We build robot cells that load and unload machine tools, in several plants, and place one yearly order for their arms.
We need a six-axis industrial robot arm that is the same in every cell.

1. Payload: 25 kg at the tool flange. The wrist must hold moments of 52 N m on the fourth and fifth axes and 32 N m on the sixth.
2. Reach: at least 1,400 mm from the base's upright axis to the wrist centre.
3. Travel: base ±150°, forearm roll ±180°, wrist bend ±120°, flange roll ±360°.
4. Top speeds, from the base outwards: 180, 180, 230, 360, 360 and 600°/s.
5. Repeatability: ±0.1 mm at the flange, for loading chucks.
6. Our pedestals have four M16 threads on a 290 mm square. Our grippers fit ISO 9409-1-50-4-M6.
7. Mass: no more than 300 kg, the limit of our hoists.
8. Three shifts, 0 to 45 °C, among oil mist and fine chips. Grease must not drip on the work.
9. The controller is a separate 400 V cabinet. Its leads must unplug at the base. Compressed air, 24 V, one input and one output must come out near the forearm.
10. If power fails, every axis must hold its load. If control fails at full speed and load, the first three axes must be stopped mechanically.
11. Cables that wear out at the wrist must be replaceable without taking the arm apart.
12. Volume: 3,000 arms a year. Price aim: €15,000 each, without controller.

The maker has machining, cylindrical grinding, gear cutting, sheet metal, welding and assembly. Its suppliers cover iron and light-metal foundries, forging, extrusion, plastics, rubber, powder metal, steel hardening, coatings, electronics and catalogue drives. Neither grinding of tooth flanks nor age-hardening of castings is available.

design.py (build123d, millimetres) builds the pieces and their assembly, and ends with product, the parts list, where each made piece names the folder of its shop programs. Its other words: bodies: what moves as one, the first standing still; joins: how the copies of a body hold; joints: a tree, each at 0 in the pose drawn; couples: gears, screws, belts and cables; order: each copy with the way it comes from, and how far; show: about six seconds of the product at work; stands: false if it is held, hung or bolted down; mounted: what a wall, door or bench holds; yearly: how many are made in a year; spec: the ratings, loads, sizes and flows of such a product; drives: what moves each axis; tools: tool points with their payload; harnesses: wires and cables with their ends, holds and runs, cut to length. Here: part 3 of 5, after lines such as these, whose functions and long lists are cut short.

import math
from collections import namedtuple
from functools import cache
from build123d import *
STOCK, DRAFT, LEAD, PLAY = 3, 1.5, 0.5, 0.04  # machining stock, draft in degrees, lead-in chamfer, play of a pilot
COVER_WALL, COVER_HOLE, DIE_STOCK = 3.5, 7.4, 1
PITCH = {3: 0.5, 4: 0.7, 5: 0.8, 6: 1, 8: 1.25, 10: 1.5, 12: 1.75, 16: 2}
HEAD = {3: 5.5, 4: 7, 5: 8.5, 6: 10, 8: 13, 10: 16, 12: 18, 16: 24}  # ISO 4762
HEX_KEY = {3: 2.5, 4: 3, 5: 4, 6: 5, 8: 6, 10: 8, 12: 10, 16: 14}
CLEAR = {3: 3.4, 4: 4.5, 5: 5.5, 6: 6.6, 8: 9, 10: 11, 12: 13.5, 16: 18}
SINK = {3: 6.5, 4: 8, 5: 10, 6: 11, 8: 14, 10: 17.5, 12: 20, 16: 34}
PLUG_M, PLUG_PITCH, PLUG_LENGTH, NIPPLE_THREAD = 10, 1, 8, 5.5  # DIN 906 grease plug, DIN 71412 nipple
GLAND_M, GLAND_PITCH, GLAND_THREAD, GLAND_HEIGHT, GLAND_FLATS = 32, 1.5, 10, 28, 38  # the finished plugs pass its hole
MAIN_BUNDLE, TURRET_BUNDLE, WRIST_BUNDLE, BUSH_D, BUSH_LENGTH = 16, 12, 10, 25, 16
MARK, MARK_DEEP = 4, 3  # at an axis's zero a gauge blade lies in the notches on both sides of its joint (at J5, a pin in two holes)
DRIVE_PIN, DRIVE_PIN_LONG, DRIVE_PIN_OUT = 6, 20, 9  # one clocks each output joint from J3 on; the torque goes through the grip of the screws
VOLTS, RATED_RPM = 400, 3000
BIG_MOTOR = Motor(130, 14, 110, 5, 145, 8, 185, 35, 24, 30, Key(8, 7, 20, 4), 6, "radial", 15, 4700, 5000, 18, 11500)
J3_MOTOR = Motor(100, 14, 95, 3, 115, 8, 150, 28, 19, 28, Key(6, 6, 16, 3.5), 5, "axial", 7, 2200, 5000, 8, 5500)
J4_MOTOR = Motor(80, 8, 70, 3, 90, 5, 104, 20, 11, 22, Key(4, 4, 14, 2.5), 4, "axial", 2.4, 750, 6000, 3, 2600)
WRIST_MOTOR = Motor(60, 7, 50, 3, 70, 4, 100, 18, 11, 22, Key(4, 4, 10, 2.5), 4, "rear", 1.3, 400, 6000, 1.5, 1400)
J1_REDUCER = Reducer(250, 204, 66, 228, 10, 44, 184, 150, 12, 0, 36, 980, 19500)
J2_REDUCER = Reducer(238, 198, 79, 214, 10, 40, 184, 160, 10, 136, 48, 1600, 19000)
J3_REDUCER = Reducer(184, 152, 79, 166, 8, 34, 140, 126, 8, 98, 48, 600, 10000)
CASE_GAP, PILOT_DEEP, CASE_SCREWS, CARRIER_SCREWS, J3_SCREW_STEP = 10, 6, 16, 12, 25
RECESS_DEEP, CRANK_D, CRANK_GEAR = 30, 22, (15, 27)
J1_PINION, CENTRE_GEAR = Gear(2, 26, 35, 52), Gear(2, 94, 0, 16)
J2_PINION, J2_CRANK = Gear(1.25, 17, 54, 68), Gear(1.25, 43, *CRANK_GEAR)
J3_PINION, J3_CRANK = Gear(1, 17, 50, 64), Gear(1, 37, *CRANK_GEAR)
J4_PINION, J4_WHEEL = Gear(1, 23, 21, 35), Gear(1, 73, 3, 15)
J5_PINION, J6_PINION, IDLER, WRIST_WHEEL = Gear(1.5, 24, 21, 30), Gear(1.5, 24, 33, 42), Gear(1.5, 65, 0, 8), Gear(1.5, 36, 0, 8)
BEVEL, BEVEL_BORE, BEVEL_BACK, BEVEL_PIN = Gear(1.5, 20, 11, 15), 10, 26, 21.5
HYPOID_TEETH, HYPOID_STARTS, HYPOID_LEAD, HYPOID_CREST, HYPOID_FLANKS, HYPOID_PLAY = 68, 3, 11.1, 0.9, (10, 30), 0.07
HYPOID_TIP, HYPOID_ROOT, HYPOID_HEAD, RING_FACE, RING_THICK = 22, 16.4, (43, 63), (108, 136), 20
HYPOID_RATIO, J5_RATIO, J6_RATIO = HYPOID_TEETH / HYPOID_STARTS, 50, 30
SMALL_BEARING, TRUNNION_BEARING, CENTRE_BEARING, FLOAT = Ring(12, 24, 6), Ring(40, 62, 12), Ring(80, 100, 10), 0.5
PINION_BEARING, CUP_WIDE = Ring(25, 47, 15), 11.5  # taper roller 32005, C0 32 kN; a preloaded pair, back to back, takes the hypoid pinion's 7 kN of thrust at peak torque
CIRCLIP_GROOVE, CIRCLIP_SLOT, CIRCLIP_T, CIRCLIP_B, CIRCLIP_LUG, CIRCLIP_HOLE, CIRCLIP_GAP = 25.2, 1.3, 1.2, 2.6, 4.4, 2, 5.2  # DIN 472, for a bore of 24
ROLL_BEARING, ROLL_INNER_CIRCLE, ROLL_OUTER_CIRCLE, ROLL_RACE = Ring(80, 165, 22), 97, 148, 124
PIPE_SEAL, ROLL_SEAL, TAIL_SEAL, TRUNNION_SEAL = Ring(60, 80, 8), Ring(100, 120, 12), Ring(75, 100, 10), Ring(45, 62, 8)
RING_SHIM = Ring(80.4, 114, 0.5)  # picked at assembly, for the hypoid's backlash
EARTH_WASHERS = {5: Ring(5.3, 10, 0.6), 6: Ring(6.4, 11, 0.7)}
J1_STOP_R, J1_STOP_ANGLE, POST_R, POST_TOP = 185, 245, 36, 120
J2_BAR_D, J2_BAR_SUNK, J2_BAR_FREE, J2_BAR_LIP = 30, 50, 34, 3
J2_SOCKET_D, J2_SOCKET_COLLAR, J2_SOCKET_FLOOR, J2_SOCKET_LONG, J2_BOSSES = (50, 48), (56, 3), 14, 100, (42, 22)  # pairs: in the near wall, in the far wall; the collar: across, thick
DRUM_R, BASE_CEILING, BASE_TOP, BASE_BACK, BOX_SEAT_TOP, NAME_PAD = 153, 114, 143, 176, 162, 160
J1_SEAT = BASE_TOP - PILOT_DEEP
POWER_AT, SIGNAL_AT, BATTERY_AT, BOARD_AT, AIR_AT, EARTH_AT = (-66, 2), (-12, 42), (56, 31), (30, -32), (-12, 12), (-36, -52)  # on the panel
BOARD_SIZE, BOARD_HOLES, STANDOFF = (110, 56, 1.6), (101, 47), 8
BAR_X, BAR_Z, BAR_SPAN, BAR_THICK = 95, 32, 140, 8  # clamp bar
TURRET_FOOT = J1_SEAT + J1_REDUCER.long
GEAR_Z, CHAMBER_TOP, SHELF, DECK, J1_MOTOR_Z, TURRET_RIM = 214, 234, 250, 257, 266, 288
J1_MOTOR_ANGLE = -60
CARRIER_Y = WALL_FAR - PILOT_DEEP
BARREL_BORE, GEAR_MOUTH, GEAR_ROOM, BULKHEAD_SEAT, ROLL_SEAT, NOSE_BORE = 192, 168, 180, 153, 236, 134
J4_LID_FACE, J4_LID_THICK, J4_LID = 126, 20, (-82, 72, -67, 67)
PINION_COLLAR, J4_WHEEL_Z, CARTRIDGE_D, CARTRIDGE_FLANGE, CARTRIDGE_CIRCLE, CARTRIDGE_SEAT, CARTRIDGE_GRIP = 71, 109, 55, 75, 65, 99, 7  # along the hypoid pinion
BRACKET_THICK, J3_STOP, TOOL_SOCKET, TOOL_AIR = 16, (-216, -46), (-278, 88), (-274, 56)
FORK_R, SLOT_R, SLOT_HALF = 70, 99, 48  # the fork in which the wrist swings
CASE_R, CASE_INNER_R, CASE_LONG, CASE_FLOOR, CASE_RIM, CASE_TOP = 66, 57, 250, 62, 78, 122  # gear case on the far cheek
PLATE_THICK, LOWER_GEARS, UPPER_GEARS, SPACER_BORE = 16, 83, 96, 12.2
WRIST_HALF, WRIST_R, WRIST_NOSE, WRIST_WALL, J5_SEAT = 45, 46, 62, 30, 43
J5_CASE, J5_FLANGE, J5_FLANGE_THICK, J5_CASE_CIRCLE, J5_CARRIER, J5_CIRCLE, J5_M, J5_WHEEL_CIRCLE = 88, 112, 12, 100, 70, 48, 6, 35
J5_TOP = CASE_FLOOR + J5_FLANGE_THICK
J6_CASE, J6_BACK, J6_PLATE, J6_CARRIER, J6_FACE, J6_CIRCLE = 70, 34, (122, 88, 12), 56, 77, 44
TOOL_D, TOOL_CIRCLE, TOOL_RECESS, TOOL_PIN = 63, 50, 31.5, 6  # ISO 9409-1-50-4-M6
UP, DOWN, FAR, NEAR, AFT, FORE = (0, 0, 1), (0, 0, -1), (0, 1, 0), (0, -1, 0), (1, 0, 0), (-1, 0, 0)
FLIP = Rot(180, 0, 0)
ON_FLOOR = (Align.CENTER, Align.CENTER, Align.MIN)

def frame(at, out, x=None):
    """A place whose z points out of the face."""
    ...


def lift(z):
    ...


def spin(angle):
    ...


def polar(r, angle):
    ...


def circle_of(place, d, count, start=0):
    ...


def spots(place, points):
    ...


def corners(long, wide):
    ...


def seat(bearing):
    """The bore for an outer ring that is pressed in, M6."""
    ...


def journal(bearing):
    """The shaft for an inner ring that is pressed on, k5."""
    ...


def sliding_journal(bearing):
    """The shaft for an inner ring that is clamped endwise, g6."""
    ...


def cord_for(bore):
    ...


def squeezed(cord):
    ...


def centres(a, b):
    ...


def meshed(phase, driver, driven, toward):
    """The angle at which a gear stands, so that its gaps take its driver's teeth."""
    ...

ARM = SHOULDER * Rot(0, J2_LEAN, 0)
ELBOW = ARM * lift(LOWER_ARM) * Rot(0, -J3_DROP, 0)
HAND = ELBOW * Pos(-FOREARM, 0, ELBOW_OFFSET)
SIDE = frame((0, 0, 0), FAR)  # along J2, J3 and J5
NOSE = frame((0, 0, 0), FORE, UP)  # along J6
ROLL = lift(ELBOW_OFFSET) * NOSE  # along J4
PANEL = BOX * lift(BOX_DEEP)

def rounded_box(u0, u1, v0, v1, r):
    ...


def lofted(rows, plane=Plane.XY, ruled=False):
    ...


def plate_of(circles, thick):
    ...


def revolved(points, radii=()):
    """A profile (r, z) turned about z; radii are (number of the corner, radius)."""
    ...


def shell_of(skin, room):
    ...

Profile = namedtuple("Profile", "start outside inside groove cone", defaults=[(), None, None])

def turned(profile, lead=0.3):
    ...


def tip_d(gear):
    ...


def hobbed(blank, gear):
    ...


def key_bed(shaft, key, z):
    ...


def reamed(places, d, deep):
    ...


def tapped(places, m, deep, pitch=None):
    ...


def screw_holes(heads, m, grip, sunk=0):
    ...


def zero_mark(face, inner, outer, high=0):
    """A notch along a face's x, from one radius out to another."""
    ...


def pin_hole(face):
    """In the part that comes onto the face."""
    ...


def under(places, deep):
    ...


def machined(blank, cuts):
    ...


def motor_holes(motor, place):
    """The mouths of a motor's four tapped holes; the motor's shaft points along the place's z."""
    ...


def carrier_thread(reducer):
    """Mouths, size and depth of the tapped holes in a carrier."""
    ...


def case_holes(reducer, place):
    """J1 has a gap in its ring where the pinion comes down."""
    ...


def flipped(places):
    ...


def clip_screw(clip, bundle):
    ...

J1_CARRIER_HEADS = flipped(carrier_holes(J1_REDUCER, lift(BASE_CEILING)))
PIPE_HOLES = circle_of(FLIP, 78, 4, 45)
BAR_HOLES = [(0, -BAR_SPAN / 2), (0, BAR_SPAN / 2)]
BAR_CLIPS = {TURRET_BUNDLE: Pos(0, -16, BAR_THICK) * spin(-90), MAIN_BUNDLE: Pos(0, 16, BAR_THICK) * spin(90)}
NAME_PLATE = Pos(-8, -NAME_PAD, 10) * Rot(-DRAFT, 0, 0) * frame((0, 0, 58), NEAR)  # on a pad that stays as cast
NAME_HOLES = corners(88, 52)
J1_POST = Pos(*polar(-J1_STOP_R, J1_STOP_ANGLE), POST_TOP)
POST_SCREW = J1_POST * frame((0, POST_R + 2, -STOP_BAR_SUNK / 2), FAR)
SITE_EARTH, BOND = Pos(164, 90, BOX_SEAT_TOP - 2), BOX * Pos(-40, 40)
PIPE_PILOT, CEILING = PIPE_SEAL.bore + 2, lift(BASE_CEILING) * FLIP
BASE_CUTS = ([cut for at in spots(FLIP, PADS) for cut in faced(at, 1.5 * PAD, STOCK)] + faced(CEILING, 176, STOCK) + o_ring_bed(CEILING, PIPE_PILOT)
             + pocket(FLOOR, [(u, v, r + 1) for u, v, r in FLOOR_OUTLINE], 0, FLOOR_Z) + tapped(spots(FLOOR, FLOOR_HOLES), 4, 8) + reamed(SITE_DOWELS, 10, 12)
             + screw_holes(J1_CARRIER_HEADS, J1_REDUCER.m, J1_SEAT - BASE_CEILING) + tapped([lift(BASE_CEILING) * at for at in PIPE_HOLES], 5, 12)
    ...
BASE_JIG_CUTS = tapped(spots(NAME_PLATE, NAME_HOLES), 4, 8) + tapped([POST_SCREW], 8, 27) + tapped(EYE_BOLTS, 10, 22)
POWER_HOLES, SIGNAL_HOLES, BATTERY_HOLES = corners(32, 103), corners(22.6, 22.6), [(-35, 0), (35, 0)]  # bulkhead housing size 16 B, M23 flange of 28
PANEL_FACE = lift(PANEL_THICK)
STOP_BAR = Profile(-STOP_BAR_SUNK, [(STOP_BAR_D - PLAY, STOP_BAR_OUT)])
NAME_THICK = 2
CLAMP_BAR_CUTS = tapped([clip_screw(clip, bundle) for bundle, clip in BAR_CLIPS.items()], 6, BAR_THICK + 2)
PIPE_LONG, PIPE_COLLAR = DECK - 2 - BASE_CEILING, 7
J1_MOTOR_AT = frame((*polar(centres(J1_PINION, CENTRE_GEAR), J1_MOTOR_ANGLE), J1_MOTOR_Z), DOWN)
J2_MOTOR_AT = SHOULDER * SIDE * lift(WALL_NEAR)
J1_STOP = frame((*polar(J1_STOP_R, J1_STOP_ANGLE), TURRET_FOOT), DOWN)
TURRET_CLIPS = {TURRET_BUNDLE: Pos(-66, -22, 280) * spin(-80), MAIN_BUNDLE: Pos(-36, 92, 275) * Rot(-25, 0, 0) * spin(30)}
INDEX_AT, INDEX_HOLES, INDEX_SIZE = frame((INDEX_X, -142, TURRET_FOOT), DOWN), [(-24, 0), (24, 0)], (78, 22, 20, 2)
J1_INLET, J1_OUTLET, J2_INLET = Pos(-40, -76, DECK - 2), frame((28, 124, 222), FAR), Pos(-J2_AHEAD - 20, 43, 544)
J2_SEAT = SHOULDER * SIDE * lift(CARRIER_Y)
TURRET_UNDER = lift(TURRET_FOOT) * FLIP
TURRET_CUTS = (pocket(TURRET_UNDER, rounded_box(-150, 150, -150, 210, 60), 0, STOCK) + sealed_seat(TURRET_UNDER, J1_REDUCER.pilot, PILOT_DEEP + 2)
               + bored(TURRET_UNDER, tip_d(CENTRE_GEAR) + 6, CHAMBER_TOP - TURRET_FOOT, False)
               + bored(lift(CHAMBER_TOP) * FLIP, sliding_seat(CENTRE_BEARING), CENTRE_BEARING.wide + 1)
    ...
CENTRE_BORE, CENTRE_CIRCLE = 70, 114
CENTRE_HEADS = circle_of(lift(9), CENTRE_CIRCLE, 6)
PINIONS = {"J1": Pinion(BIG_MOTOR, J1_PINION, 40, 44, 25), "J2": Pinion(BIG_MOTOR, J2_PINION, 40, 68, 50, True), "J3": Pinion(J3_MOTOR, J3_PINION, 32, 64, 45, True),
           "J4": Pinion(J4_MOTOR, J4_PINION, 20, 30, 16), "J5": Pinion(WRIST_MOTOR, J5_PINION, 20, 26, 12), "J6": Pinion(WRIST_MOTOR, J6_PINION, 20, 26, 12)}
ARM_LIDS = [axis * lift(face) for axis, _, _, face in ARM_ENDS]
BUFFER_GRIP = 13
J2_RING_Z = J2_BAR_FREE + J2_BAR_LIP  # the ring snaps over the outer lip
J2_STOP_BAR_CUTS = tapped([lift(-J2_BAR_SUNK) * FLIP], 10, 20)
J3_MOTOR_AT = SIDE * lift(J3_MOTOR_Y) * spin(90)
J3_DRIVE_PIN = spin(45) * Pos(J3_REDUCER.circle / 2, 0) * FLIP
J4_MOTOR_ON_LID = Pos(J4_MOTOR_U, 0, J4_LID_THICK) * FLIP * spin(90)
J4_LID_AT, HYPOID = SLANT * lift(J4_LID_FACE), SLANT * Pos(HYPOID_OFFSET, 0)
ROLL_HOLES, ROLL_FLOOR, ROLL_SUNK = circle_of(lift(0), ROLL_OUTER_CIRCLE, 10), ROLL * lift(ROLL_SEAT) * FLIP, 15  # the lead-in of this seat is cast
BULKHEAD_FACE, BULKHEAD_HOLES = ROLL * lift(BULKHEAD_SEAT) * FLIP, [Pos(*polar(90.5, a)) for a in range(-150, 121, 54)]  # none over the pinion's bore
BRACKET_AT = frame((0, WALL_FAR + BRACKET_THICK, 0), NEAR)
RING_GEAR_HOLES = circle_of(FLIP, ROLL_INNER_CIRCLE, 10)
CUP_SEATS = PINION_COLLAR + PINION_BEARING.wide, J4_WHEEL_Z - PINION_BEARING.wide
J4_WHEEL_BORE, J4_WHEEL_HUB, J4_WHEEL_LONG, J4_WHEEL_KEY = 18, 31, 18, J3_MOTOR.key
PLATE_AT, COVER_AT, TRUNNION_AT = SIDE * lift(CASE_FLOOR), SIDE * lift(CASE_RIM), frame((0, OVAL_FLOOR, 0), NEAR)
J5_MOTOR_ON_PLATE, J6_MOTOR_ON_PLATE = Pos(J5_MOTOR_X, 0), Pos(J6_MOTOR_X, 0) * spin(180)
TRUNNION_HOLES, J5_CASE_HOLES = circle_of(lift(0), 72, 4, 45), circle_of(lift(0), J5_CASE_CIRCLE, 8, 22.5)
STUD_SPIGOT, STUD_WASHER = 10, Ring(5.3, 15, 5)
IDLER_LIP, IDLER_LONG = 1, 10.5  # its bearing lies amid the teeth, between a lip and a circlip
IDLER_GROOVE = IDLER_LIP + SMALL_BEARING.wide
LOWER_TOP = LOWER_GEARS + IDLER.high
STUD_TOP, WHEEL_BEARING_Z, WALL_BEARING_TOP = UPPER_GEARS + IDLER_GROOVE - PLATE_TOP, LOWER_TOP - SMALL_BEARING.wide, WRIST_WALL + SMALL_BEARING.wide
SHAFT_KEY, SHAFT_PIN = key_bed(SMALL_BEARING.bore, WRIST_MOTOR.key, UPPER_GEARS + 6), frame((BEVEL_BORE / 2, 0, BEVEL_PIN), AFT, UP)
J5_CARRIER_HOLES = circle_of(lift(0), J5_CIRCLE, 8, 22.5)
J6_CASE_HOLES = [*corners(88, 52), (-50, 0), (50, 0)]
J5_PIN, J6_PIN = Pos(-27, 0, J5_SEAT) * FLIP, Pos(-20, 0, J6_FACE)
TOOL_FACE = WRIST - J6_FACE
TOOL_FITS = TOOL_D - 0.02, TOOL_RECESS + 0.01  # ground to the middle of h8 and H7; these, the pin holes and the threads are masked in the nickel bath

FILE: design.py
TOOL_FLANGE = Profile(-2, [(TOOL_FITS[0], TOOL_FACE)], [(J6_CARRIER, 0), (20, TOOL_FACE - 6), (TOOL_FITS[1], TOOL_FACE)])
TOOL_HEADS = circle_of(lift(8), J6_CIRCLE, 8, 22.5)
TOOL_FLANGE_CUTS = (screw_holes(TOOL_HEADS, 4, 8, 5) + tapped(circle_of(lift(TOOL_FACE), TOOL_CIRCLE, 4, 45), 6, 9) + reamed([Pos(TOOL_CIRCLE / 2, 0, TOOL_FACE)], TOOL_PIN, 8)
                    + pin_hole(lift(-J6_FACE) * J6_PIN) + zero_mark(frame((0, 0, TOOL_FLANGE.start), DOWN, FORE), TOOL_D / 2 - 2, TOOL_D / 2 + 1))


def make_tool_flange():
    return machined(turned(TOOL_FLANGE), TOOL_FLANGE_CUTS)


# ================================================================ bought parts
def plain(start, outside, inside=()):
    return turned(Profile(start, outside, inside), 0)


def holed(body, *holes):
    """A body with flat-bottomed holes: (places, diameter, depth)."""
    with BuildPart() as part:
        add(body)
        for places, d, deep in holes:
            with Locations(*places):
                Cylinder(d / 2, deep, align=(Align.CENTER, Align.CENTER, Align.MAX), mode=Mode.SUBTRACT)
    return part.part


def with_hexagon(body, across, low, high, mode=Mode.ADD, bore=0):
    with BuildPart() as part:
        add(body)
        with BuildSketch(Plane.XY.offset(low)):
            RegularPolygon(across / 2, 6, major_radius=False)
            if bore:
                Circle(bore / 2, mode=Mode.SUBTRACT)
        extrude(amount=high - low, mode=mode)
    return part.part


@cache
def make_cap_screw(m, length):
    return with_hexagon(plain(-length, [(m, 0), (HEAD[m], m)]), HEX_KEY[m], 0.45 * m, m, Mode.SUBTRACT)


@cache
def make_o_ring(bore, cord):
    with BuildPart() as ring:
        Torus((bore + cord) / 2, cord / 2)
    return ring.part


def make_circlip():
    outer = CIRCLIP_GROOVE / 2  # it presses on the groove's floor
    reach, across = outer - CIRCLIP_LUG + CIRCLIP_HOLE, CIRCLIP_GAP / 2 + CIRCLIP_HOLE  # a plier hole from the middle of the ring, and of the gap
    turn = math.asin(across / reach)
    with BuildPart() as ring:
        with BuildSketch() as flat:
            Circle(outer + CIRCLIP_B)
            with Locations((0, -0.2 * CIRCLIP_B)):
                Circle(outer - 0.8 * CIRCLIP_B, mode=Mode.SUBTRACT)  # off centre: the ring thins towards its lugs
            with Locations(Location((0, 0, 0), (0, 0, math.degrees(turn)))):
                with Locations((-CIRCLIP_GAP / 4, -outer)):
                    Rectangle(2 * CIRCLIP_HOLE + CIRCLIP_GAP / 2, 2 * CIRCLIP_LUG)
            mirror(about=Plane.YZ)
            Circle(outer, mode=Mode.INTERSECT)
            Rectangle(CIRCLIP_GAP, 2 * outer, align=(Align.CENTER, Align.MAX), mode=Mode.SUBTRACT)
            fillet(flat.vertices(), 0.2 * CIRCLIP_B)
            with Locations(*[(side * across, -reach * math.cos(turn)) for side in (-1, 1)]):
                Circle(CIRCLIP_HOLE / 2, mode=Mode.SUBTRACT)  # for the pliers
        extrude(amount=CIRCLIP_T)
    return ring.part


def make_spring_pin(d, length):
    wall = 0.2 * d
    with BuildPart() as pin:
        with Locations((0, 0, -length / 2)):
            Cylinder(d / 2, length)
            chamfer(pin.edges().filter_by(GeomType.CIRCLE), wall, wall / 2)
            Cylinder(d / 2 - wall, length, mode=Mode.SUBTRACT)
        with Locations((0, -d / 2, -length / 2)):
            Box(0.12 * d, d, length, mode=Mode.SUBTRACT)
    return pin.part


def make_grease_plug():
    return with_hexagon(plain(-PLUG_LENGTH, [(PLUG_M, 0)]), 5, -4, 0, Mode.SUBTRACT)


def make_grease_nipple():
    head = revolved([(0, -NIPPLE_THREAD), (PLUG_M / 2, -NIPPLE_THREAD), (PLUG_M / 2, 0), (3.2, 3), (2.4, 6), (3.25, 8), (2.2, 10.5), (0, 10.5)])
    return with_hexagon(head, 11, 0, 3)


def make_washer(bore, d, thick):
    return plain(0, [(d, thick)], [(bore, thick)])


def make_cover_sleeve():
    return plain(0, [(6.6, COVER_WALL), (10, COVER_WALL + 1)], [(5.2, COVER_WALL + 1)])


def make_dowel(d, length):
    return turned(Profile(0, [(d, length)]))


def make_key(key):
    with BuildPart() as part:
        with BuildSketch():
            SlotOverall(key.long, key.wide)
        extrude(amount=key.high)
    return part.part


def raceway(bearing, play=0):
    """Where the rings part. Balls and cage are one with the outer ring, as a rib in the inner ring's groove"""
    race, track = (bearing.bore + share * (bearing.outside - bearing.bore) + 2 * play for share in (0.32, 0.27))
    return [(race, 0.3 * bearing.wide + play), (track, 0.7 * bearing.wide - play), (race, bearing.wide)]


def make_inner_ring(bearing):
    return plain(0, raceway(bearing), [(bearing.bore, bearing.wide)])


def make_outer_ring(bearing):
    return turned(Profile(0, [(bearing.outside, bearing.wide)], raceway(bearing, 0.05)))


def cup_raceway(z):
    return 18.7 + z * math.tan(math.radians(16))


def make_taper_cup():
    r = PINION_BEARING.outside / 2
    return revolved([(cup_raceway(0), 0), (r, 0), (r, CUP_WIDE), (cup_raceway(CUP_WIDE), CUP_WIDE)], [(1, 0.6)])


def make_taper_cone():
    """Rollers and cage are one with the inner ring"""
    r, wide = PINION_BEARING.bore / 2, PINION_BEARING.wide
    return revolved([(r, 0), (r + 3.5, 0), (r + 3.5, 1), (cup_raceway(1) - 0.02, 1), (cup_raceway(wide - 2) - 0.02, wide - 2), (r + 5.5, wide - 2), (r + 5.5, wide), (r, wide)], [(7, 0.6)])

def make_lip_seal(seal):
    r, room, w = seal.bore / 2, (seal.outside - seal.bore) / 2, seal.wide
    case = [(r + a * room, b * w) for a, b in ((0.93, 0), (1, 0.1), (1, 0.9), (0.93, 1), (0.72, 1), (0.72, 0.28))]
    return revolved(case + [(r + a * w, b * w) for a, b in ((0.3, 0.28), (0.3, 0.95), (0.2, 0.95), (0, 0.72), (0.2, 0.28), (0.2, 0))])


def motor_sockets(motor):
    """The mouths of the power and the encoder socket."""
    side = motor.flange / 2 + 7
    if motor.sockets == "radial":
        return [frame((0, side, back - motor.length), FAR) for back in (51, 17)]
    if motor.sockets == "axial":
        return [frame((x, side + 4, 28 - motor.length), UP) for x in (-11, 13)]
    return [frame((x, side, -34), DOWN) for x in (10, -10)]


def make_motor_housing(motor):
    wide, high, long, z = {"radial": (34, 3, 68, 34 - motor.length), "axial": (46, 23, 22, 11 - motor.length), "rear": (40, 16, 22, -23)}[motor.sockets]
    with BuildPart() as housing:
        with BuildSketch():
            RectangleRounded(motor.flange, motor.flange, 0.15 * motor.flange)
            with PolarLocations(motor.circle / 2, 4, 45):
                Circle(CLEAR[motor.m] / 2, mode=Mode.SUBTRACT)
        extrude(amount=-motor.plate)
        with BuildSketch():
            RegularPolygon(motor.flange / 2 - 1, 8, major_radius=False, rotation=22.5)
        extrude(amount=-motor.length)
        Cylinder((motor.pilot - PLAY) / 2, motor.spigot, align=ON_FLOOR)
        with Locations((0, motor.flange / 2 - 1 + high, z)):
            Box(wide, high + 5, long, align=(Align.CENTER, Align.MAX, Align.CENTER))
        with Locations(*motor_sockets(motor)):
            if motor.sockets == "rear":
                Box(14.4, high - 5, 14, mode=Mode.SUBTRACT)
            else:
                Cylinder(11.5 if motor.sockets == "radial" else 8, 6, align=(Align.CENTER, Align.CENTER, Align.MAX))
        add(plain(-motor.length, [(motor.shaft + 0.05, 6 - motor.length), (motor.flange - 12, -motor.plate), (motor.shaft + 6.05, motor.spigot)]), mode=Mode.SUBTRACT)
    return housing.part


def motor_stack(motor):
    """Air gap diameter, and the rear and front end of the laminations."""
    front = -motor.plate - round(0.08 * motor.length)
    return round(0.54 * motor.flange), front - round(0.48 * motor.length), front


def make_motor_stator(motor):
    gap, rear, front = motor_stack(motor)
    heads = round(0.06 * motor.length)
    return plain(rear - heads, [(motor.flange - 18, rear), (motor.flange - 12, front), (motor.flange - 18, front + heads)], [(gap + 5, rear), (gap + 1, front), (gap + 5, front + heads)])


def motor_key(motor):
    return key_bed(motor.shaft, motor.key, motor.reach - 2.5 - motor.key.long / 2)


def make_motor_rotor(motor):
    gap, rear, front = motor_stack(motor)
    shaft = plain(-motor.length - 10, [(motor.shaft, rear), (gap, front), (motor.shaft + 6, 3), (motor.shaft - 0.02, motor.reach)])
    return shell_of(holed(shaft, ([lift(motor.reach)], motor.end_m, 3 * motor.end_m)), motor_key(motor) * make_key(motor.key))


def make_motor_brake(motor):
    back, long = 6 - motor.length, round(0.16 * motor.length)
    return plain(back, [(motor.flange - 14, back + long - 7), (motor.flange - 26, back + long - 3), (motor.flange - 14, back + long)], [(motor.shaft + 0.2, back + long)])


def make_motor_encoder(motor):
    r, back = round(0.35 * motor.flange), -motor.length - motor.cap
    return revolved([(0, back), (r - 2, back), (r, -motor.length), (motor.shaft / 2 + 0.1, -motor.length), (motor.shaft / 2 + 0.1, -motor.length - 11), (0, -motor.length - 11)], [(1, 5)])


CRANK_R = {J2_REDUCER: centres(J2_PINION, J2_CRANK), J3_REDUCER: centres(J3_PINION, J3_CRANK), J1_REDUCER: 40}
CAM_D, DISC_THICK, MAIN_BEARING_WIDE, J1_INPUT_D, J1_INPUT_FLANGE = 30, 8, 12, 84, 128


def bearing_levels(reducer):
    return CASE_GAP + (8 if reducer is J3_REDUCER else 3), reducer.long - 16


def disc_levels(reducer):
    return reducer.long - 36, reducer.long - 27


def make_main_bearing(reducer):
    return make_washer(reducer.carrier - 8, reducer.carrier + 10, MAIN_BEARING_WIDE)


def make_cycloid_disc(reducer):
    # drawn centred and at rest in the case, without its pins
    with BuildPart() as disc:
        with BuildSketch():
            Circle(reducer.carrier / 2 + 1)
            with PolarLocations(reducer.carrier / 2 + 2, reducer.pins - 1):
                Circle(reducer.carrier / 50, mode=Mode.SUBTRACT)
            Circle(CRANK_R[reducer] + CAM_D / 2 + 0.5, mode=Mode.SUBTRACT)
        extrude(amount=DISC_THICK)
    return disc.part


def make_reducer_case(reducer):
    bore, end = reducer.carrier + 2, reducer.long + PILOT_DEEP
    inside = [step for z in bearing_levels(reducer) for step in ((bore, z), (reducer.carrier + 10, z + MAIN_BEARING_WIDE))]
    inside += [(bore, reducer.long + 1), (J1_INPUT_FLANGE + 1, end)] if reducer is J1_REDUCER else [(bore, end)]
    mouths = flipped(case_holes(reducer, lift(CASE_GAP)))
    return holed(plain(CASE_GAP, [(reducer.case, reducer.long), (reducer.pilot - 2 * PLAY, end)], inside),
                 (mouths, CLEAR[reducer.case_m], reducer.long), (mouths, SINK[reducer.case_m], reducer.long - reducer.case_grip - CASE_GAP))


def make_reducer_carrier(reducer):
    d, (first, second), (low, high) = reducer.carrier - 2 * PLAY, bearing_levels(reducer), disc_levels(reducer)
    track, waist, end = reducer.carrier - 8.1, 2 * CRANK_R[reducer] + CAM_D - 4, reducer.long + (0 if reducer is J1_REDUCER else 4)
    outside = [(d, first - 0.05), (track, first + MAIN_BEARING_WIDE + 0.05), (d, low - 1), (waist, high + DISC_THICK + 1), (d, second - 0.05), (track, second + MAIN_BEARING_WIDE + 0.05), (d, end)]
    screws = carrier_thread(reducer)
    if reducer is J1_REDUCER:
        return holed(plain(0, outside, [(PIPE_SEAL.bore + 0.2, 12), (J1_INPUT_D + 0.1, end)]), screws)
    cranks = circle_of(lift(end), 2 * CRANK_R[reducer], 3)
    pin = [J3_DRIVE_PIN], DRIVE_PIN, DRIVE_PIN_LONG - DRIVE_PIN_OUT + 1
    return holed(plain(0, outside, [(reducer.recess, RECESS_DEEP), (16, end)]), screws, *[pin] * (reducer is J3_REDUCER),
                 (cranks, CRANK_D + 0.05, end - RECESS_DEEP), (under(cranks, end - high - DISC_THICK - 0.1), CAM_D + 1, high + DISC_THICK - low + 0.2))


def make_reducer_crank(reducer, gear):
    low, high = disc_levels(reducer)
    return hobbed(plain(gear.low, [(tip_d(gear), gear.high), (CRANK_D, low), (CAM_D, high + DISC_THICK), (CRANK_D, reducer.long)]), gear)


J1_INPUT_HOLES = circle_of(lift(GEAR_Z - J1_SEAT), CENTRE_CIRCLE, 6)


def make_j1_reducer_input():
    top = GEAR_Z - J1_SEAT
    return holed(plain(12.1, [(J1_INPUT_D, top - 10), (J1_INPUT_FLANGE, top), (CENTRE_BORE - PLAY, top + 6)], [(PIPE_SEAL.bore + 4, top + 6)]), (J1_INPUT_HOLES, 6, 10))


def make_roll_inner_ring():
    return holed(make_washer(ROLL_BEARING.bore, ROLL_RACE - 0.05, ROLL_BEARING.wide), (RING_GEAR_HOLES, CLEAR[5], ROLL_BEARING.wide))


def make_roll_outer_ring():
    return holed(make_washer(ROLL_RACE + 0.05, ROLL_BEARING.outside, ROLL_BEARING.wide), (flipped(ROLL_HOLES), CLEAR[5], ROLL_BEARING.wide), (flipped(ROLL_HOLES), 9.5, 5.4))


def thread_flanks(r, play=0):
    """Where the two flanks of the hypoid pinion's thread lie along it at a radius, from the middle of the crest."""
    return [way * (HYPOID_CREST / 2 + play + (HYPOID_TIP / 2 - r) * math.tan(math.radians(angle))) for way, angle in zip((-1, 1), HYPOID_FLANKS)]


def hypoid_gap(r):
    """A section of a tooth gap of the ring, at r from the pinion's axis: what the thread sweeps as the two turn together."""
    to_ring, start = (ROLL * lift(RING_BACK)).inverse() * HYPOID, HYPOID_HEAD[0]
    sides = [[(spin((start + flank_at - z) * 360 / HYPOID_RATIO / HYPOID_LEAD) * to_ring * Pos(0, r, z)).position for z in range(start, HYPOID_HEAD[1] + 1, 5)] for flank_at in thread_flanks(r, HYPOID_PLAY)]
    return Face(Wire([*map(Edge.make_spline, sides), *(Edge.make_line(sides[0][k], sides[1][k]) for k in (0, -1))]))


RING_BACK = ROLL_SEAT - ROLL_BEARING.wide - RING_SHIM.wide


def make_hypoid_ring():
    with BuildPart() as gap:
        loft([hypoid_gap(HYPOID_ROOT / 2 + 0.2), hypoid_gap(HYPOID_TIP / 2 + 0.3)], ruled=True)
    with BuildPart() as ring:
        add(plain(-RING_THICK, [(RING_FACE[1], -2), (RING_SHIM.outside, 0), (ROLL_BEARING.bore - 0.02, 6)], [(RING_FACE[0], -8), (TAIL_SEAL.bore + 1, 6)]))
        with PolarLocations(0, HYPOID_TEETH):
            add(gap.part, mode=Mode.SUBTRACT)
    return holed(ring.part, (under(RING_GEAR_HOLES, -8), CLEAR[5], 8))


HYPOID_KEY, PINION_END = key_bed(J4_WHEEL_BORE, J4_WHEEL_KEY, J4_WHEEL_Z + J4_WHEEL_KEY.long / 2 + 0.3), lift(J4_WHEEL_Z + J4_WHEEL_LONG - 0.5)


def make_hypoid_pinion():
    (start, end), foot, tip = HYPOID_HEAD, HYPOID_ROOT / 2 - 0.2, HYPOID_TIP / 2
    with BuildPart() as head:
        with BuildSketch(Plane.YZ) as tooth:
            Polygon(*((r, start - HYPOID_LEAD + thread_flanks(r)[side]) for r, side in ((foot, 0), (tip, 0), (tip, 1), (foot, 1))), align=None)
        coil = sweep(tooth.sketch, spin(90) * Edge.make_helix(HYPOID_LEAD, end - start + 2 * HYPOID_LEAD, tip, (0, 0, start - HYPOID_LEAD)), is_frenet=True)
        add([spin(360 * k / HYPOID_STARTS) * coil for k in range(1, HYPOID_STARTS)])
        split(bisect_by=Plane.XY.offset(start))
        split(bisect_by=Plane.XY.offset(end), keep=Keep.BOTTOM)
    with BuildPart() as pinion:
        add(plain(start, [(HYPOID_ROOT, PINION_COLLAR - 4), (32, PINION_COLLAR), (journal(PINION_BEARING), CUP_SEATS[0]), (sliding_journal(PINION_BEARING), J4_WHEEL_Z - 0.5), (J4_WHEEL_BORE - 0.01, PINION_END.position.Z)]))
        add(head.part)
        add(HYPOID_KEY * make_key(J4_WHEEL_KEY), mode=Mode.SUBTRACT)
    return holed(pinion.part, ([PINION_END], 8, 24))


def make_j5_reducer_case():
    mouths = under(J5_CASE_HOLES, -J5_TOP)
    return holed(plain(SLOT_HALF, [(J5_CASE - PLAY, CASE_FLOOR), (J5_FLANGE, J5_TOP)], [(J5_CARRIER + 0.1, 54), (78.1, 68), (J5_CARRIER + 0.1, J5_TOP)]), (mouths, CLEAR[5], J5_FLANGE_THICK), (mouths, SINK[5], 5))


def make_j5_reducer_carrier():
    return holed(plain(J5_SEAT, [(J5_CARRIER - PLAY, 54.05), (78, 67.95), (J5_CARRIER - PLAY, J5_TOP)], [(30.05, 56), (38.1, 66), (30.05, J5_TOP)]), (flipped(under(J5_CARRIER_HOLES, -J5_SEAT)), J5_M, 10),
                 ([J5_PIN], DRIVE_PIN, DRIVE_PIN_LONG - DRIVE_PIN_OUT + 1))


J5_INPUT_HOLES = circle_of(lift(LOWER_GEARS), J5_WHEEL_CIRCLE, 4)


def make_j5_reducer_input():
    return holed(plain(J5_SEAT + 2, [(30, 56.05), (38, 65.95), (30, J5_TOP + 1), (44, LOWER_GEARS), (seat(SMALL_BEARING) - 0.02, WHEEL_BEARING_Z - 0.3)], [(19, WHEEL_BEARING_Z - 0.3)]), (J5_INPUT_HOLES, 3, 8))


def make_j6_reducer_case():
    long, wide, thick = J6_PLATE
    with BuildPart() as case:
        with BuildSketch(Plane.XY.offset(WRIST_NOSE)):
            RectangleRounded(long, wide, 14)
        extrude(amount=thick)
        add(plain(J6_BACK, [(J6_CASE - PLAY, WRIST_NOSE)]))
        add(plain(J6_BACK, [(J6_CARRIER + 0.1, 50), (62.1, 66), (J6_CARRIER + 0.1, WRIST_NOSE + thick)]), mode=Mode.SUBTRACT)
        with Locations((-TOOL_D / 2 - 4, 0, WRIST_NOSE + thick)):  # zero notch
            Box(12, MARK, 2 * MARK_DEEP, mode=Mode.SUBTRACT)
    mouths = spots(lift(WRIST_NOSE + thick), J6_CASE_HOLES)
    return holed(case.part, (mouths, CLEAR[5], thick), (mouths, SINK[5], 5))


J6_CARRIER_HOLES = circle_of(lift(J6_FACE), J6_CIRCLE, 8, 22.5)


def make_j6_reducer_carrier():
    return holed(plain(J6_BACK + 1, [(J6_CARRIER - PLAY, 50.05), (62, 65.95), (J6_CARRIER - PLAY, J6_FACE)], [(14.05, 44), (22.1, 56), (14.05, 66), (0, J6_FACE)]), (J6_CARRIER_HOLES, 4, 10),
                 ([J6_PIN], DRIVE_PIN, DRIVE_PIN_LONG - DRIVE_PIN_OUT + 1))


def make_j6_reducer_input():
    return holed(plain(BEVEL.low + 1, [(BEVEL_BORE - 0.02, BEVEL_BACK), (14, 44.05), (22, 55.95), (14, 65)]), ([SHAFT_PIN], 3, BEVEL_BORE))


def make_mitre_gear():
    """z counts from the apex of the pitch cone."""
    tooth = [(40, 5.5), (43, 5.0), (45, 4.15), (47, 3.0), (49.5, 1.2)]  # cone angle, half the tooth's angle
    star = [(math.tan(math.radians(cone)), 360 * k / BEVEL.teeth + way * half) for k in range(BEVEL.teeth) for way in (-1, 1) for cone, half in tooth[::-way]]
    with BuildPart() as gear:
        loft([Face(Wire.make_polygon([(*polar(r * z, a), z) for r, a in star])) for z in (9, BEVEL_BACK + 1)], ruled=True)
        add(revolved([(BEVEL_BORE / 2, 12), (10, 12), (11.8, 10.2), (16, 14), (13, 17), (10, 17), (10, BEVEL_BACK), (BEVEL_BORE / 2, BEVEL_BACK)]), mode=Mode.INTERSECT)
    return holed(gear.part, ([SHAFT_PIN * lift(5)], 3, 20))


CLIP_BAND = 2.8


def make_p_clip(bundle):
    r = bundle / 2 + CLIP_BAND
    with BuildPart() as clip:
        with BuildSketch(Plane.XZ):
            Rectangle(bundle / 2 + 16, CLIP_BAND - 0.4, align=Align.MIN)
            with Locations((0, r)):
                Circle(r)
                Circle(bundle / 2, mode=Mode.SUBTRACT)
        extrude(amount=7.5, both=True)
        with Locations(clip_screw(lift(0), bundle)):
            Cylinder(3.2, 8, mode=Mode.SUBTRACT)
    return clip.part


def make_gland():
    r = MAIN_BUNDLE / 2
    body = revolved([(r, -GLAND_THREAD), (GLAND_M / 2, -GLAND_THREAD), (GLAND_M / 2, 0), (GLAND_FLATS / 2 - 0.5, 0), (GLAND_FLATS / 2 - 0.5, GLAND_HEIGHT), (r, GLAND_HEIGHT)], [(4, 5)])
    return with_hexagon(with_hexagon(body, GLAND_FLATS, 0, 6, bore=MAIN_BUNDLE), GLAND_FLATS, 10, 19, bore=MAIN_BUNDLE)


def make_grommet(hole, bore):
    """Two ribs grip in the hole."""
    return plain(-BUSH_LENGTH, [(hole, -12), (hole + 0.8, -10), (hole, -6), (hole + 0.8, -4), (hole, 0), (hole + 8, 2)], [(bore, 2)])


def flanged_socket(flange, holes, m, body):
    with BuildPart() as socket:
        with BuildSketch():
            RectangleRounded(*flange, 3)
            with Locations(*holes):
                Circle(CLEAR[m] / 2, mode=Mode.SUBTRACT)
        extrude(amount=SOCKET_FLANGE)
        add(body)
    return socket.part


SOCKET_FLANGE, SOCKET_HIGH, SOCKET_BACK, HOOD_LONG, BATTERY_DEEP, AIR_THREAD, TOOL_SOCKET_BACK = 4, 28, 17, 109, 52, 16, 27
LATCH_PIN, LATCH_REACH = 5, 9  # the lever's pins stand so far under and over the joint


def latch_pins(z):
    return frame((0, 0, z), FAR) * plain(-50, [(LATCH_PIN, 50)])


def make_power_socket():
    return flanged_socket((43, 113), POWER_HOLES, 4, [plate_of(rounded_box(-21, 21, -46, 46, 5), SOCKET_HIGH), lift(-SOCKET_BACK) * plate_of(rounded_box(-17, 17, -42, 42, 3), SOCKET_BACK),
                                                      latch_pins(SOCKET_HIGH - LATCH_REACH)])


def make_power_hood():
    with BuildPart() as hood:
        add(lofted([(z, *rounded_box(-21.5, 21.5, -v, v, 6)) for z, v in ((0, 46.5), (30, 45), (76, 24))], ruled=True))
        add(revolved([(0, 76), (15, 76), (15, HOOD_LONG), (0, HOOD_LONG)], [(2, 5)]))
        add(latch_pins(LATCH_REACH))
    return with_hexagon(hood.part, 32, 76, 96)


def make_power_lever():
    with BuildPart() as lever:
        with BuildSketch():
            with Locations((-11, 0)):
                RectangleRounded(38, 98, 1)
            Rectangle(56, 94, mode=Mode.SUBTRACT)
        extrude(amount=LATCH_REACH + 6, both=True)
        with BuildSketch(Plane.XZ):
            with Locations((0, -LATCH_REACH), (0, LATCH_REACH)):
                Circle(LATCH_PIN / 2)
                Rectangle(10, LATCH_PIN - 0.7, align=(Align.MIN, Align.CENTER))
                with Locations((9, 0)):
                    RegularPolygon(5, 4)
        extrude(amount=50, both=True, mode=Mode.SUBTRACT)
    return lever.part


def make_signal_socket():
    return holed(flanged_socket((28, 28), SIGNAL_HOLES, 3, plain(-SOCKET_BACK, [(20, 0), (23, 22)])), ([lift(22)], 19, 12))


def make_tool_socket():
    body = plain(-TOOL_SOCKET_BACK, [(12, -BRACKET_THICK), (16, 0), (12, 15)])
    return holed(with_hexagon(body, 19, 0, 5), ([lift(15)], 9, 9))


def make_air_fitting():
    return with_hexagon(plain(-AIR_THREAD, [(12, 0), (11, 16)], [(6, 16)]), 14, 0, 5, bore=6)


def make_standoff():
    return holed(with_hexagon(plain(-6, [(3, 1)]), 5.5, 0, STANDOFF), ([lift(STANDOFF)], 3, 6))


CELLS = spots(lift(2 - BATTERY_DEEP), corners(27.5, 27.5))


def make_battery_case():
    case = flanged_socket((80, 64), BATTERY_HOLES, 4, lift(-BATTERY_DEEP) * plate_of(rounded_box(-29, 29, -29, 29, 12), BATTERY_DEEP))
    return holed(case, (flipped(CELLS), 26.5, BATTERY_DEEP + 2))


def make_battery_lid():
    return flanged_socket((80, 64), BATTERY_HOLES, 4, [at * plain(-SOCKET_FLANGE, [(12, 0)]) for at in under(CELLS, 2 - BATTERY_DEEP)])


def make_cell():
    return plain(0, [(26, 48.5), (7, 50)])


# ================================================================ where each copy stands
YELLOW, BLACK = "#f0d21e paint", "#26272b paint"
IRON, ALUMINIUM, WROUGHT, GEAR_STEEL, SHAFT_STEEL, SHEET = "ductile iron", "aluminium A356", "aluminium 6061-T6", "case-hardening steel 16MnCr5", "steel C45", "mild steel S235"
SPACER_STEEL, TOUGH_STEEL = "free-cutting steel 11SMnPb30", "alloy steel 42CrMo4"  # the second as bar that is sold hardened and tempered
PIECES, PLACES, BODIES, SCREWS, O_RINGS, JOINS = {}, {}, {"base": []}, {}, {}, []


def point(place):
    return [round(v, 4) + 0 for v in place.position]


def heading(place, local=UP):
    return [round(v, 6) + 0 for v in (place * Pos(*local)).position - place.position]


def fit(name, body, places, entry=None):
    """Enters copies of a piece on a body, and gives their names."""
    places = places if isinstance(places, list) else [places]
    PIECES.setdefault(name, entry)
    first = len(PLACES.setdefault(name, []))
    PLACES[name] += places
    names = [f"{name}-{first + k + 1}" for k in range(len(places))]
    BODIES.setdefault(body, []).extend(names)
    return names


def made(name, body, places, material, finish, cuts=()):
    threads = [t for cut in cuts if cut.kind == "tap" for t in thread(cut.places, cut.size, -cut.low, cut.more)]
    return fit(name, body, places, {"folder": name.lower().replace(" ", "_"), "material": material, "finish": finish, **({"threads": threads} if threads else {})})


def bought(what, grams, finish="ground steel", material="steel", threads=()):
    return {"bought": what, "material": material, "finish": finish, "grams": round(grams, 1), **({"threads": threads} if threads else {})}


def thread(places, m, deep, pitch=None, male=False):
    return [{"male": male, "d": m, "pitch": pitch or PITCH[m], "from": point(at), "to": point(at * lift(-deep))} for at in places]


def on(place, places, up=0):
    return [place * at * lift(up) for at in places]


def place_of(copy):
    name, number = copy.rsplit("-", 1)
    return PLACES[name][int(number) - 1]


def put(copies, travel, local=UP):
    """A step of the order: the copies come in along an axis of the first."""
    return {"put": copies, "from": heading(place_of(copies[0]), local), "travel": travel}


def bench(name, first, *steps):
    return {"group": name, "steps": [{"put": first}, *steps]}


def mount(name, place, travel, local=UP):
    return {"put": ["@" + name], "from": heading(place, local), "travel": travel}


def screws(name, body, heads, m, length, finish="blackened steel"):
    SCREWS[name] = m, length
    return put(fit(name, body, heads, {"bought": f"ISO4762 M{m}x{length}", "finish": finish}), length + 15)


def locked(name, *where):
    """Screws that spin, take blows, or pass into grease, where the thread lock also seals them."""
    return screws(name + ", thread lock", *where)


def o_ring(body, face, bore, cord=None):
    """It lies just under the face that squeezes it."""
    cord = cord or cord_for(bore)
    name = f"O-ring {bore}"
    O_RINGS[name] = bore, cord
    return put(fit(name, body, face * lift(-squeezed(cord) / 2), {"bought": f"ORING {bore}x{cord}", "material": "rubber NBR"}), 12)


def earth_screw(name, m, length, place, lug=0):
    """The washer's teeth bite into the metal under the lug."""
    washer = EARTH_WASHERS[m]
    entry = bought(f"serrated lock washer M{m}, DIN 6798 A, {washer.bore} x {washer.outside}", 0.3, "zinc steel")
    return [put(fit(f"Serrated washer M{m}", "base", place, entry), 10), screws(name, "base", place * lift(washer.wide + lug), m, length, "zinc steel")]


def hard_washer(name, washer, standard, body, places):
    what = "hardened washer {} x {} x {}, steel, ".format(*washer) + standard
    return put(fit(name, body, places, bought(what, (washer.outside ** 2 - washer.bore ** 2) * washer.wide / 162, "blackened steel")), 20)


def cover_screws(body, holes):
    """Each screw bears on a steel sleeve, so that the plastic carries no preload."""
    sleeves = fit("Cover sleeve", body, holes, bought(f"flanged spacer sleeve M5 x {COVER_WALL}, steel", 0.8, "blackened steel"))
    return [put(sleeves, 15), screws("Cover screw", body, under(holes, -COVER_WALL - 1), 5, 12)]


def pressed(copies, seats):
    JOINS.extend([copy, seats[0], "press"] for copy in copies)
    return copies


def snapped(copies, seats):
    JOINS.extend([*copies, catch, "snap"] for catch in seats)
    return copies


def ball_bearing(name, what, grams, place, inner_body, outer_body, shaft=None, housing=None):
    """One ring is pressed, onto the shaft or into the housing; the other slides home. With neither, the inner ring is clamped endwise and the outer one floats."""
    inner, outer = (fit(f"{name} {ring} ring", body, place, bought(what, share * grams, material="bearing steel") if grams else {"bought": what})
                    for ring, body, share in (("inner", inner_body, 0.3), ("outer", outer_body, 0.7)))
    if shaft or housing:
        pressed(inner if shaft else outer, [shaft or housing])
    return inner + outer


def small_bearing(place, inner_body, outer_body, housing=None):
    return ball_bearing("Bearing 6901", "BEARING 6901", 0, place, inner_body, outer_body, housing=housing)


def lip_seal(name, seal, grams, body, place, housing):
    return pressed(fit(name, body, place, bought("rotary shaft seal {} x {} x {}, type A, nbr".format(*seal), grams, "black rubber", "rubber")), [housing])


def parallel_key(key, body, place):
    size = "{} x {} x {}".format(*key)
    return put(fit(f"Key {key.wide}" + " long" * (key is J4_MOTOR.key), body, place, bought(f"parallel key DIN6885 A {size}, steel C45", key.wide * key.high * key.long / 135, "steel")), 15)


def grease_plug(body, place):
    entry = bought("taper screw plug DIN906 M10x1, steel, hexagon socket 5", 4, "blackened steel", threads=thread([lift(0)], PLUG_M, PLUG_LENGTH, PLUG_PITCH, True))
    return put(fit("Grease plug", body, place, entry), 25)


def grease_nipple(body, place):
    entry = bought("grease nipple DIN 71412 A M10x1, steel", 6, "zinc steel", threads=thread([lift(0)], PLUG_M, NIPPLE_THREAD, PLUG_PITCH, True))
    return put(fit("Grease nipple", body, place, entry), 25)


def drive_pin(body, face, housing):
    entry = bought(f"hardened dowel pin {DRIVE_PIN} m6 x {DRIVE_PIN_LONG}, steel, ISO 8734", 3.5, material="hardened steel, 60 HRC")
    return put(pressed(fit("Drive pin", body, face * lift(DRIVE_PIN_OUT - DRIVE_PIN_LONG), entry), [housing]), 20)


def taper_ring(ring, body, place):
    return fit("Pinion bearing " + ring, body, place, bought("taper roller bearing 32005, {} x {} x {}".format(*PINION_BEARING), {"cup": 38, "cone": 76}[ring], material="bearing steel"))


def buffer_ring(place):
    return made("Buffer ring", "lower arm", place, "TPU", "black plastic")


def j2_buffer(place):
    """The bar's screw is reached from the arm's far side."""
    socket = made("J2 stop socket", "lower arm", place, TOUGH_STEEL, "blackened steel")
    bar = made("J2 stop bar", "lower arm", place, "structural steel S355", "blackened steel", J2_STOP_BAR_CUTS)
    return [put(pressed(socket, ["Lower arm-1"]), 110), bench("J2 buffer", bar, put(snapped(buffer_ring(place * lift(J2_RING_Z)), bar), 30)), mount("J2 buffer", place, 60),
            locked("J2 stop screw", "lower arm", place * lift(-J2_BAR_SUNK - J2_SOCKET_FLOOR) * FLIP, 10, 30)]


def j3_buffer(place):
    post = made("Buffer post", "lower arm", place, TOUGH_STEEL, "blackened steel")
    return [bench("J3 buffer", post, put(pressed(buffer_ring(place), post), 25, DOWN)), mount("J3 buffer", place, 20), locked("Buffer screw", "lower arm", place * lift(BUFFER_GRIP), 12, 45)]


def p_clip(bundle, body, place):
    entry = bought(f"cushioned cable clamp for a bundle of {bundle}, steel band with rubber lining, M6", 16, "zinc steel")
    return [put(fit(f"Cable clip {bundle}", body, place, entry), 12), locked("Clip screw", body, clip_screw(place, bundle) * lift(CLIP_BAND - 0.4), 6, 10)]


def gland(body, place):
    entry = bought(f"split cable gland M{GLAND_M} x {GLAND_PITCH}, nylon", 48, "black plastic", "PA6", thread([lift(0)], GLAND_M, GLAND_THREAD, GLAND_PITCH, True))
    return put(fit("Cable gland", body, place, entry), 25)


def grommet(name, size, grams, body, place, housing):
    return put(pressed(fit(name, body, place, bought(f"split ribbed rubber cable bush {size}, nbr", grams, "black rubber", "rubber")), [housing]), 30)


def cable_bush(body, place, housing):
    return grommet("Cable bush", f"{BUSH_D} x {WRIST_BUNDLE}", 9, body, place, housing)


def air_fitting(body, place):
    return put(fit("Air fitting", body, place, bought("push-in bulkhead fitting 6 mm, M12 x 1", 18, "nickel", "brass", thread([lift(0)], 12, AIR_THREAD, 1, True))), 25)


def dowels(body, places, housing):
    return put(pressed(fit("Dowel", body, under(places, 7.5), {"bought": "ISO2338 5x16"}), [housing]), 25)


MOTOR_NAMES = {BIG_MOTOR: "Main motor", J3_MOTOR: "J3 motor", J4_MOTOR: "J4 motor", WRIST_MOTOR: "Wrist motor"}
MOTORS = {}


def servo(axis, body, place, rotor_place):
    """A motor with its pinion, as it is made ready on the bench."""
    pinion, rotor = PINIONS[axis], axis + " rotor"
    motor, name = pinion.motor, MOTOR_NAMES[pinion.motor]
    what = f"AC servo motor {motor.flange} mm, {VOLTS} V, {motor.watts} W, {motor.torque} N m at {RATED_RPM} rpm, {motor.fastest} rpm at most, with 24 V spring brake {motor.brake} N m and absolute encoder"
    MOTORS[axis] = (fit(name + " housing", body, place, bought(what, 0.2 * motor.grams, BLACK, "aluminium"))
                    + fit(name + " stator", body, place, bought(what, 0.38 * motor.grams, "copper"))
                    + fit(name + " rotor", rotor, rotor_place, bought(what, 0.27 * motor.grams, threads=thread([lift(motor.reach)], motor.end_m, 3 * motor.end_m)))
                    + fit(name + " brake", body, place, bought(what, 0.12 * motor.grams, "zinc steel"))
                    + fit(name + " encoder", body, place, bought(what, 0.03 * motor.grams, "#c4202a plastic", "PC")))
    return bench(axis + " motor", MOTORS[axis], parallel_key(motor.key, rotor, rotor_place * motor_key(motor)), put(made(axis + " pinion", rotor, rotor_place, GEAR_STEEL if pinion.hardened else TOUGH_STEEL, "steel"), 45),
                 locked(axis + " pinion screw", rotor, rotor_place * lift(pinion.seat), motor.end_m, pinion.screw))


def motor_fitting(axis, body, travel, fasten, name, length):
    motor, place = PINIONS[axis].motor, MOTOR_PLACES[axis]
    return [o_ring(body, place * FLIP, motor.pilot), mount(axis + " motor", place, travel, DOWN), fasten(name, body, under(motor_holes(motor, place), -motor.plate), motor.m, length)]


def crank_places(reducer, pinion, gear, place):
    return [place * Pos(*polar(CRANK_R[reducer], a)) * spin(meshed(0, pinion, gear, a)) for a in (0, 120, 240)]


def cycloidal(axis, reducer, place, carrier_body, case_body, pinion=None, gear=None):
    name, what = axis + " reducer", f"cycloidal reducer {reducer.case} mm, {reducer.torque} N m, {reducer.pins} pins, sealed, with two angular-contact main bearings"
    parts = (fit(name + " case", case_body, place, bought(what, 0.38 * reducer.grams, "blackened steel"))
             + fit(name + " carrier", carrier_body, place, bought(what, 0.36 * reducer.grams, "blackened steel", threads=thread(*carrier_thread(reducer))))
             + fit(name + " main bearing", case_body, [place * lift(z) for z in bearing_levels(reducer)], bought(what, 0.03 * reducer.grams))
             + fit(name + " disc", case_body, [place * lift(z) * spin(180 * k) for k, z in enumerate(disc_levels(reducer))], bought(what, 0.055 * reducer.grams)))
    if not pinion:
        return parts + fit(name + " input", axis + " input", place, bought(what, 0.09 * reducer.grams, threads=thread(J1_INPUT_HOLES, 6, 10)))
    for k, at in enumerate(crank_places(reducer, pinion, gear, place), 1):
        parts += fit(name + " crank", f"{axis} crank {k}", at, bought(what, 0.03 * reducer.grams))
    return parts


def idler(body, x, phase, upper):
    """An idler takes its bearing and circlip on the bench, and is then slid onto its stud."""
    axis = HAND * SIDE * Pos(x, 0) * spin(phase)
    place = axis * (lift(UPPER_GEARS) if upper else lift(LOWER_TOP) * FLIP)
    wheel = made("Idler", body, place, TOUGH_STEEL, "steel")
    rings = small_bearing(place * lift(IDLER_LIP), "forearm", body, wheel[0])
    circlip = fit("Circlip", body, place * lift(IDLER_GROOVE), bought("bore circlip DIN 472 24 x 1.2, groove 25.2 x 1.3", 1.4, "blackened steel", "spring steel"))
    return [bench(body, wheel, put(rings, 15), put(snapped(circlip, wheel), 10)), mount(body, axis, 40)]


def mitre(body, place, shaft):
    gear = fit("Mitre gear", body, place, bought("straight bevel gear, mitre, module 1.5, 20 teeth, hardened, bore 10", 32, "blackened steel"))
    return [put(gear, 25, DOWN), put(pressed(fit("Mitre pin", body, place * SHAFT_PIN * lift(5), bought("slotted spring pin ISO 8752 3 x 20, heavy duty, 6.32 kN", 0.7, "blackened steel", "spring steel")), [shaft]), 30)]


J1_AXIS, J2_AXIS, J3_AXIS = lift(J1_SEAT), J2_SEAT, ELBOW * SIDE * lift(CARRIER_Y)
J4_AXIS, J5_AXIS, J6_AXIS = ELBOW * ROLL * lift(ROLL_SEAT), HAND * SIDE, HAND * NOSE
ROLL_BACK, J4_SHAFT, J4_LID_PLACE, PLATE = J4_AXIS * lift(-ROLL_BEARING.wide), ELBOW * HYPOID, ELBOW * J4_LID_AT, HAND * PLATE_AT
J4_COVER_PLACE, BULKHEAD_PLACE, J3_STOP_PLACE = J4_LID_PLACE * lift(J4_LID_THICK), ELBOW * BULKHEAD_FACE, ELBOW * BRACKET_AT * Pos(*J3_STOP)
FRONT_TAPER, REAR_TAPER, J4_WHEEL_END = J4_SHAFT * lift(CUP_SEATS[0]) * FLIP, J4_SHAFT * lift(CUP_SEATS[1]), J4_SHAFT * lift(J4_WHEEL_Z + J4_WHEEL_LONG)

MITRE_FLOOR, ARM_LIDS_AT = J5_AXIS * lift(WRIST_WALL) * FLIP, on(ARM, ARM_LIDS)
FRONT_PHASE = meshed(0, WRIST_WHEEL, IDLER, 0)
REAR_PHASE = meshed(FRONT_PHASE, IDLER, IDLER, 0)
MOTOR_PLACES = {"J1": J1_MOTOR_AT, "J2": J2_MOTOR_AT, "J3": ELBOW * J3_MOTOR_AT, "J4": J4_LID_PLACE * J4_MOTOR_ON_LID, "J5": PLATE * J5_MOTOR_ON_PLATE, "J6": PLATE * J6_MOTOR_ON_PLATE}
ROTOR_TURNS = {"J1": -meshed(0, CENTRE_GEAR, J1_PINION, J1_MOTOR_ANGLE), "J2": 0, "J3": -90, "J4": -90 - meshed(0, J4_WHEEL, J4_PINION, 0),
               "J5": meshed(FRONT_PHASE, IDLER, J5_PINION, 0), "J6": meshed(REAR_PHASE, IDLER, J6_PINION, 0) - 180}
ROTORS = {axis: place * spin(ROTOR_TURNS[axis]) for axis, place in MOTOR_PLACES.items()}
OUTSIDE, BAR, BRACKET_PLACE = PANEL * PANEL_FACE, Pos(BAR_X, 0, BAR_Z - BAR_THICK), ELBOW * BRACKET_AT
POWER, SIGNAL, BATTERY = (OUTSIDE * Pos(*at) for at in (POWER_AT, SIGNAL_AT, BATTERY_AT))
BOARD, PANEL_EARTH = PANEL * Pos(*BOARD_AT, -STANDOFF) * FLIP, PANEL * Pos(*EARTH_AT) * FLIP
HYPOID_SET = f"hypoid reducer gear set, {HYPOID_RATIO:.2f} to 1, {HYPOID_STARTS} and {HYPOID_TEETH} teeth, offset 30, ring and pinion lapped as a pair"
CARBURISED = "hardened steel 16MnCr5, 60 HRC"  # three threads or more share the peak load: 260 MPa at their roots
ROLL_UNIT = "crossed roller bearing with mounting holes in both rings, 80 x 165 x 22"
J5_UNIT = f"cycloidal reducer {J5_FLANGE} mm, hollow input, {J5_RATIO} to 1, 110 N m, sealed, with crossed roller output bearing"
J6_UNIT = f"cycloidal reducer {J6_CASE} mm, {J6_RATIO} to 1, 50 N m, sealed, with crossed roller output bearing"
BATTERY_UNIT = "panel battery case for 4 C cells, 6 V, with lid and leads"
POWER_SET = "heavy-duty connector set size 16 B: bulkhead housing, hood, locking lever, leading earth contact and modular crimp inserts, 500 V, 9 pins of 40 A and 21 of 10 A"
END_WASHER = bought("spacer washer {} x {} x {}, steel".format(*STUD_WASHER), 6, "zinc steel")

# The flat joints of J4 gear lid, motor plate, gear cover and J5 carrier get a film of flange sealant against grease. Those of floor plate, connector box, panel, its sockets
# and battery case, hatch and rear cap get one against water and dust. Neither is drawn
# The clips stand here with their links, though they are closed round the harness when it is laid; buffer rings and grommets go on by hand, not on a press
# The chambers are filled with grease at the end, and each axis gets its zero; neither is a step here
ORDER = [
    # base and J1
    {"put": made("Base", "base", lift(0), IRON, BLACK, BASE_CUTS + BASE_JIG_CUTS)},
    put(made("J1 stop bar", "base", J1_POST, "structural steel S355", "blackened steel"), 70), locked("Stop bar screw", "base", POST_SCREW * lift(STOP_BAR.outside[0][0] / 2 + 25 - POST_R - 2), 8, 25),
    *earth_screw("Site earth screw", 6, 10, SITE_EARTH),
    put(made("Rating plate", "base", NAME_PLATE, "aluminium 5052-H32", "#3c3d42 paint"), 20),
    screws("Rating plate screw", "base", spots(NAME_PLATE * lift(NAME_THICK), NAME_HOLES), 4, 8),
    bench("J1 reducer", cycloidal("J1", J1_REDUCER, J1_AXIS, "base", "turret"),
          put(made("Centre gear", "J1 input", lift(GEAR_Z), TOUGH_STEEL, "steel"), 30), locked("Centre gear screw", "J1 input", on(lift(GEAR_Z), CENTRE_HEADS), 6, 16),
          put(ball_bearing("Centre bearing", "thin section ball bearing 6816, 80 x 100 x 10", 150, lift(CHAMBER_TOP), "J1 input", "turret", "Centre gear-1"), 20)),
    bench("turret", made("Turret", "turret", lift(0), IRON, YELLOW, TURRET_CUTS),
          put(lip_seal("Pipe seal", PIPE_SEAL, 39, "turret", lift(CHAMBER_TOP + 11 + PIPE_SEAL.wide) * FLIP, "Turret-1"), 70),
          o_ring("turret", TURRET_UNDER, J1_REDUCER.pilot), mount("J1 reducer", J1_AXIS, 70, DOWN), screws("J1 case screw", "turret", flipped(case_holes(J1_REDUCER, lift(TURRET_FOOT - J1_REDUCER.case_grip))), 10, 60),
          put(pressed(made("J1 dog", "turret", J1_STOP, TOUGH_STEEL, "blackened steel"), ["Turret-1"]), 45),
          put(made("Index plate", "turret", INDEX_AT * spin(180), "steel DC01", YELLOW), 20), screws("Index screw", "turret", spots(INDEX_AT * lift(INDEX_SIZE[3]), INDEX_HOLES), 5, 12),
          grease_nipple("turret", J1_INLET), grease_plug("turret", J1_OUTLET), grease_nipple("turret", J2_INLET), *(step for bundle, at in TURRET_CLIPS.items() for step in p_clip(bundle, "turret", at))),
    o_ring("base", J1_AXIS, PIPE_PILOT), mount("turret", J1_AXIS, 80), screws("J1 carrier screw", "base", J1_CARRIER_HEADS, 12, 40),
    o_ring("base", CEILING, PIPE_PILOT), put(made("Cable pipe", "base", lift(BASE_CEILING), SHAFT_STEEL, "blackened steel"), 270, DOWN), screws("Pipe screw", "base", on(lift(BASE_CEILING), PIPE_HOLES, PIPE_COLLAR), 5, 16),
    *(grommet("Pipe grommet", "52 x 44", 14, "base", at, "Cable pipe-1") for at in (CEILING * lift(PIPE_COLLAR), lift(BASE_CEILING + PIPE_LONG))),
    bench("clamp bar", made("Clamp bar", "base", BAR, SHEET, "zinc steel", CLAMP_BAR_CUTS), *(step for bundle, at in BAR_CLIPS.items() for step in p_clip(bundle, "base", BAR * at))),
    mount("clamp bar", BAR, 80, DOWN), screws("Bar screw", "base", flipped(spots(BAR, BAR_HOLES)), 6, 16),
    # lower arm and J2; the J3 reducer takes its pin first, with the back of its carrier on the anvil, so that the press spares its bearings
    bench("J3 reducer", cycloidal("J3", J3_REDUCER, J3_AXIS, "elbow", "lower arm", J3_PINION, J3_CRANK), drive_pin("elbow", J3_AXIS * J3_DRIVE_PIN, "J3 reducer carrier-1")),
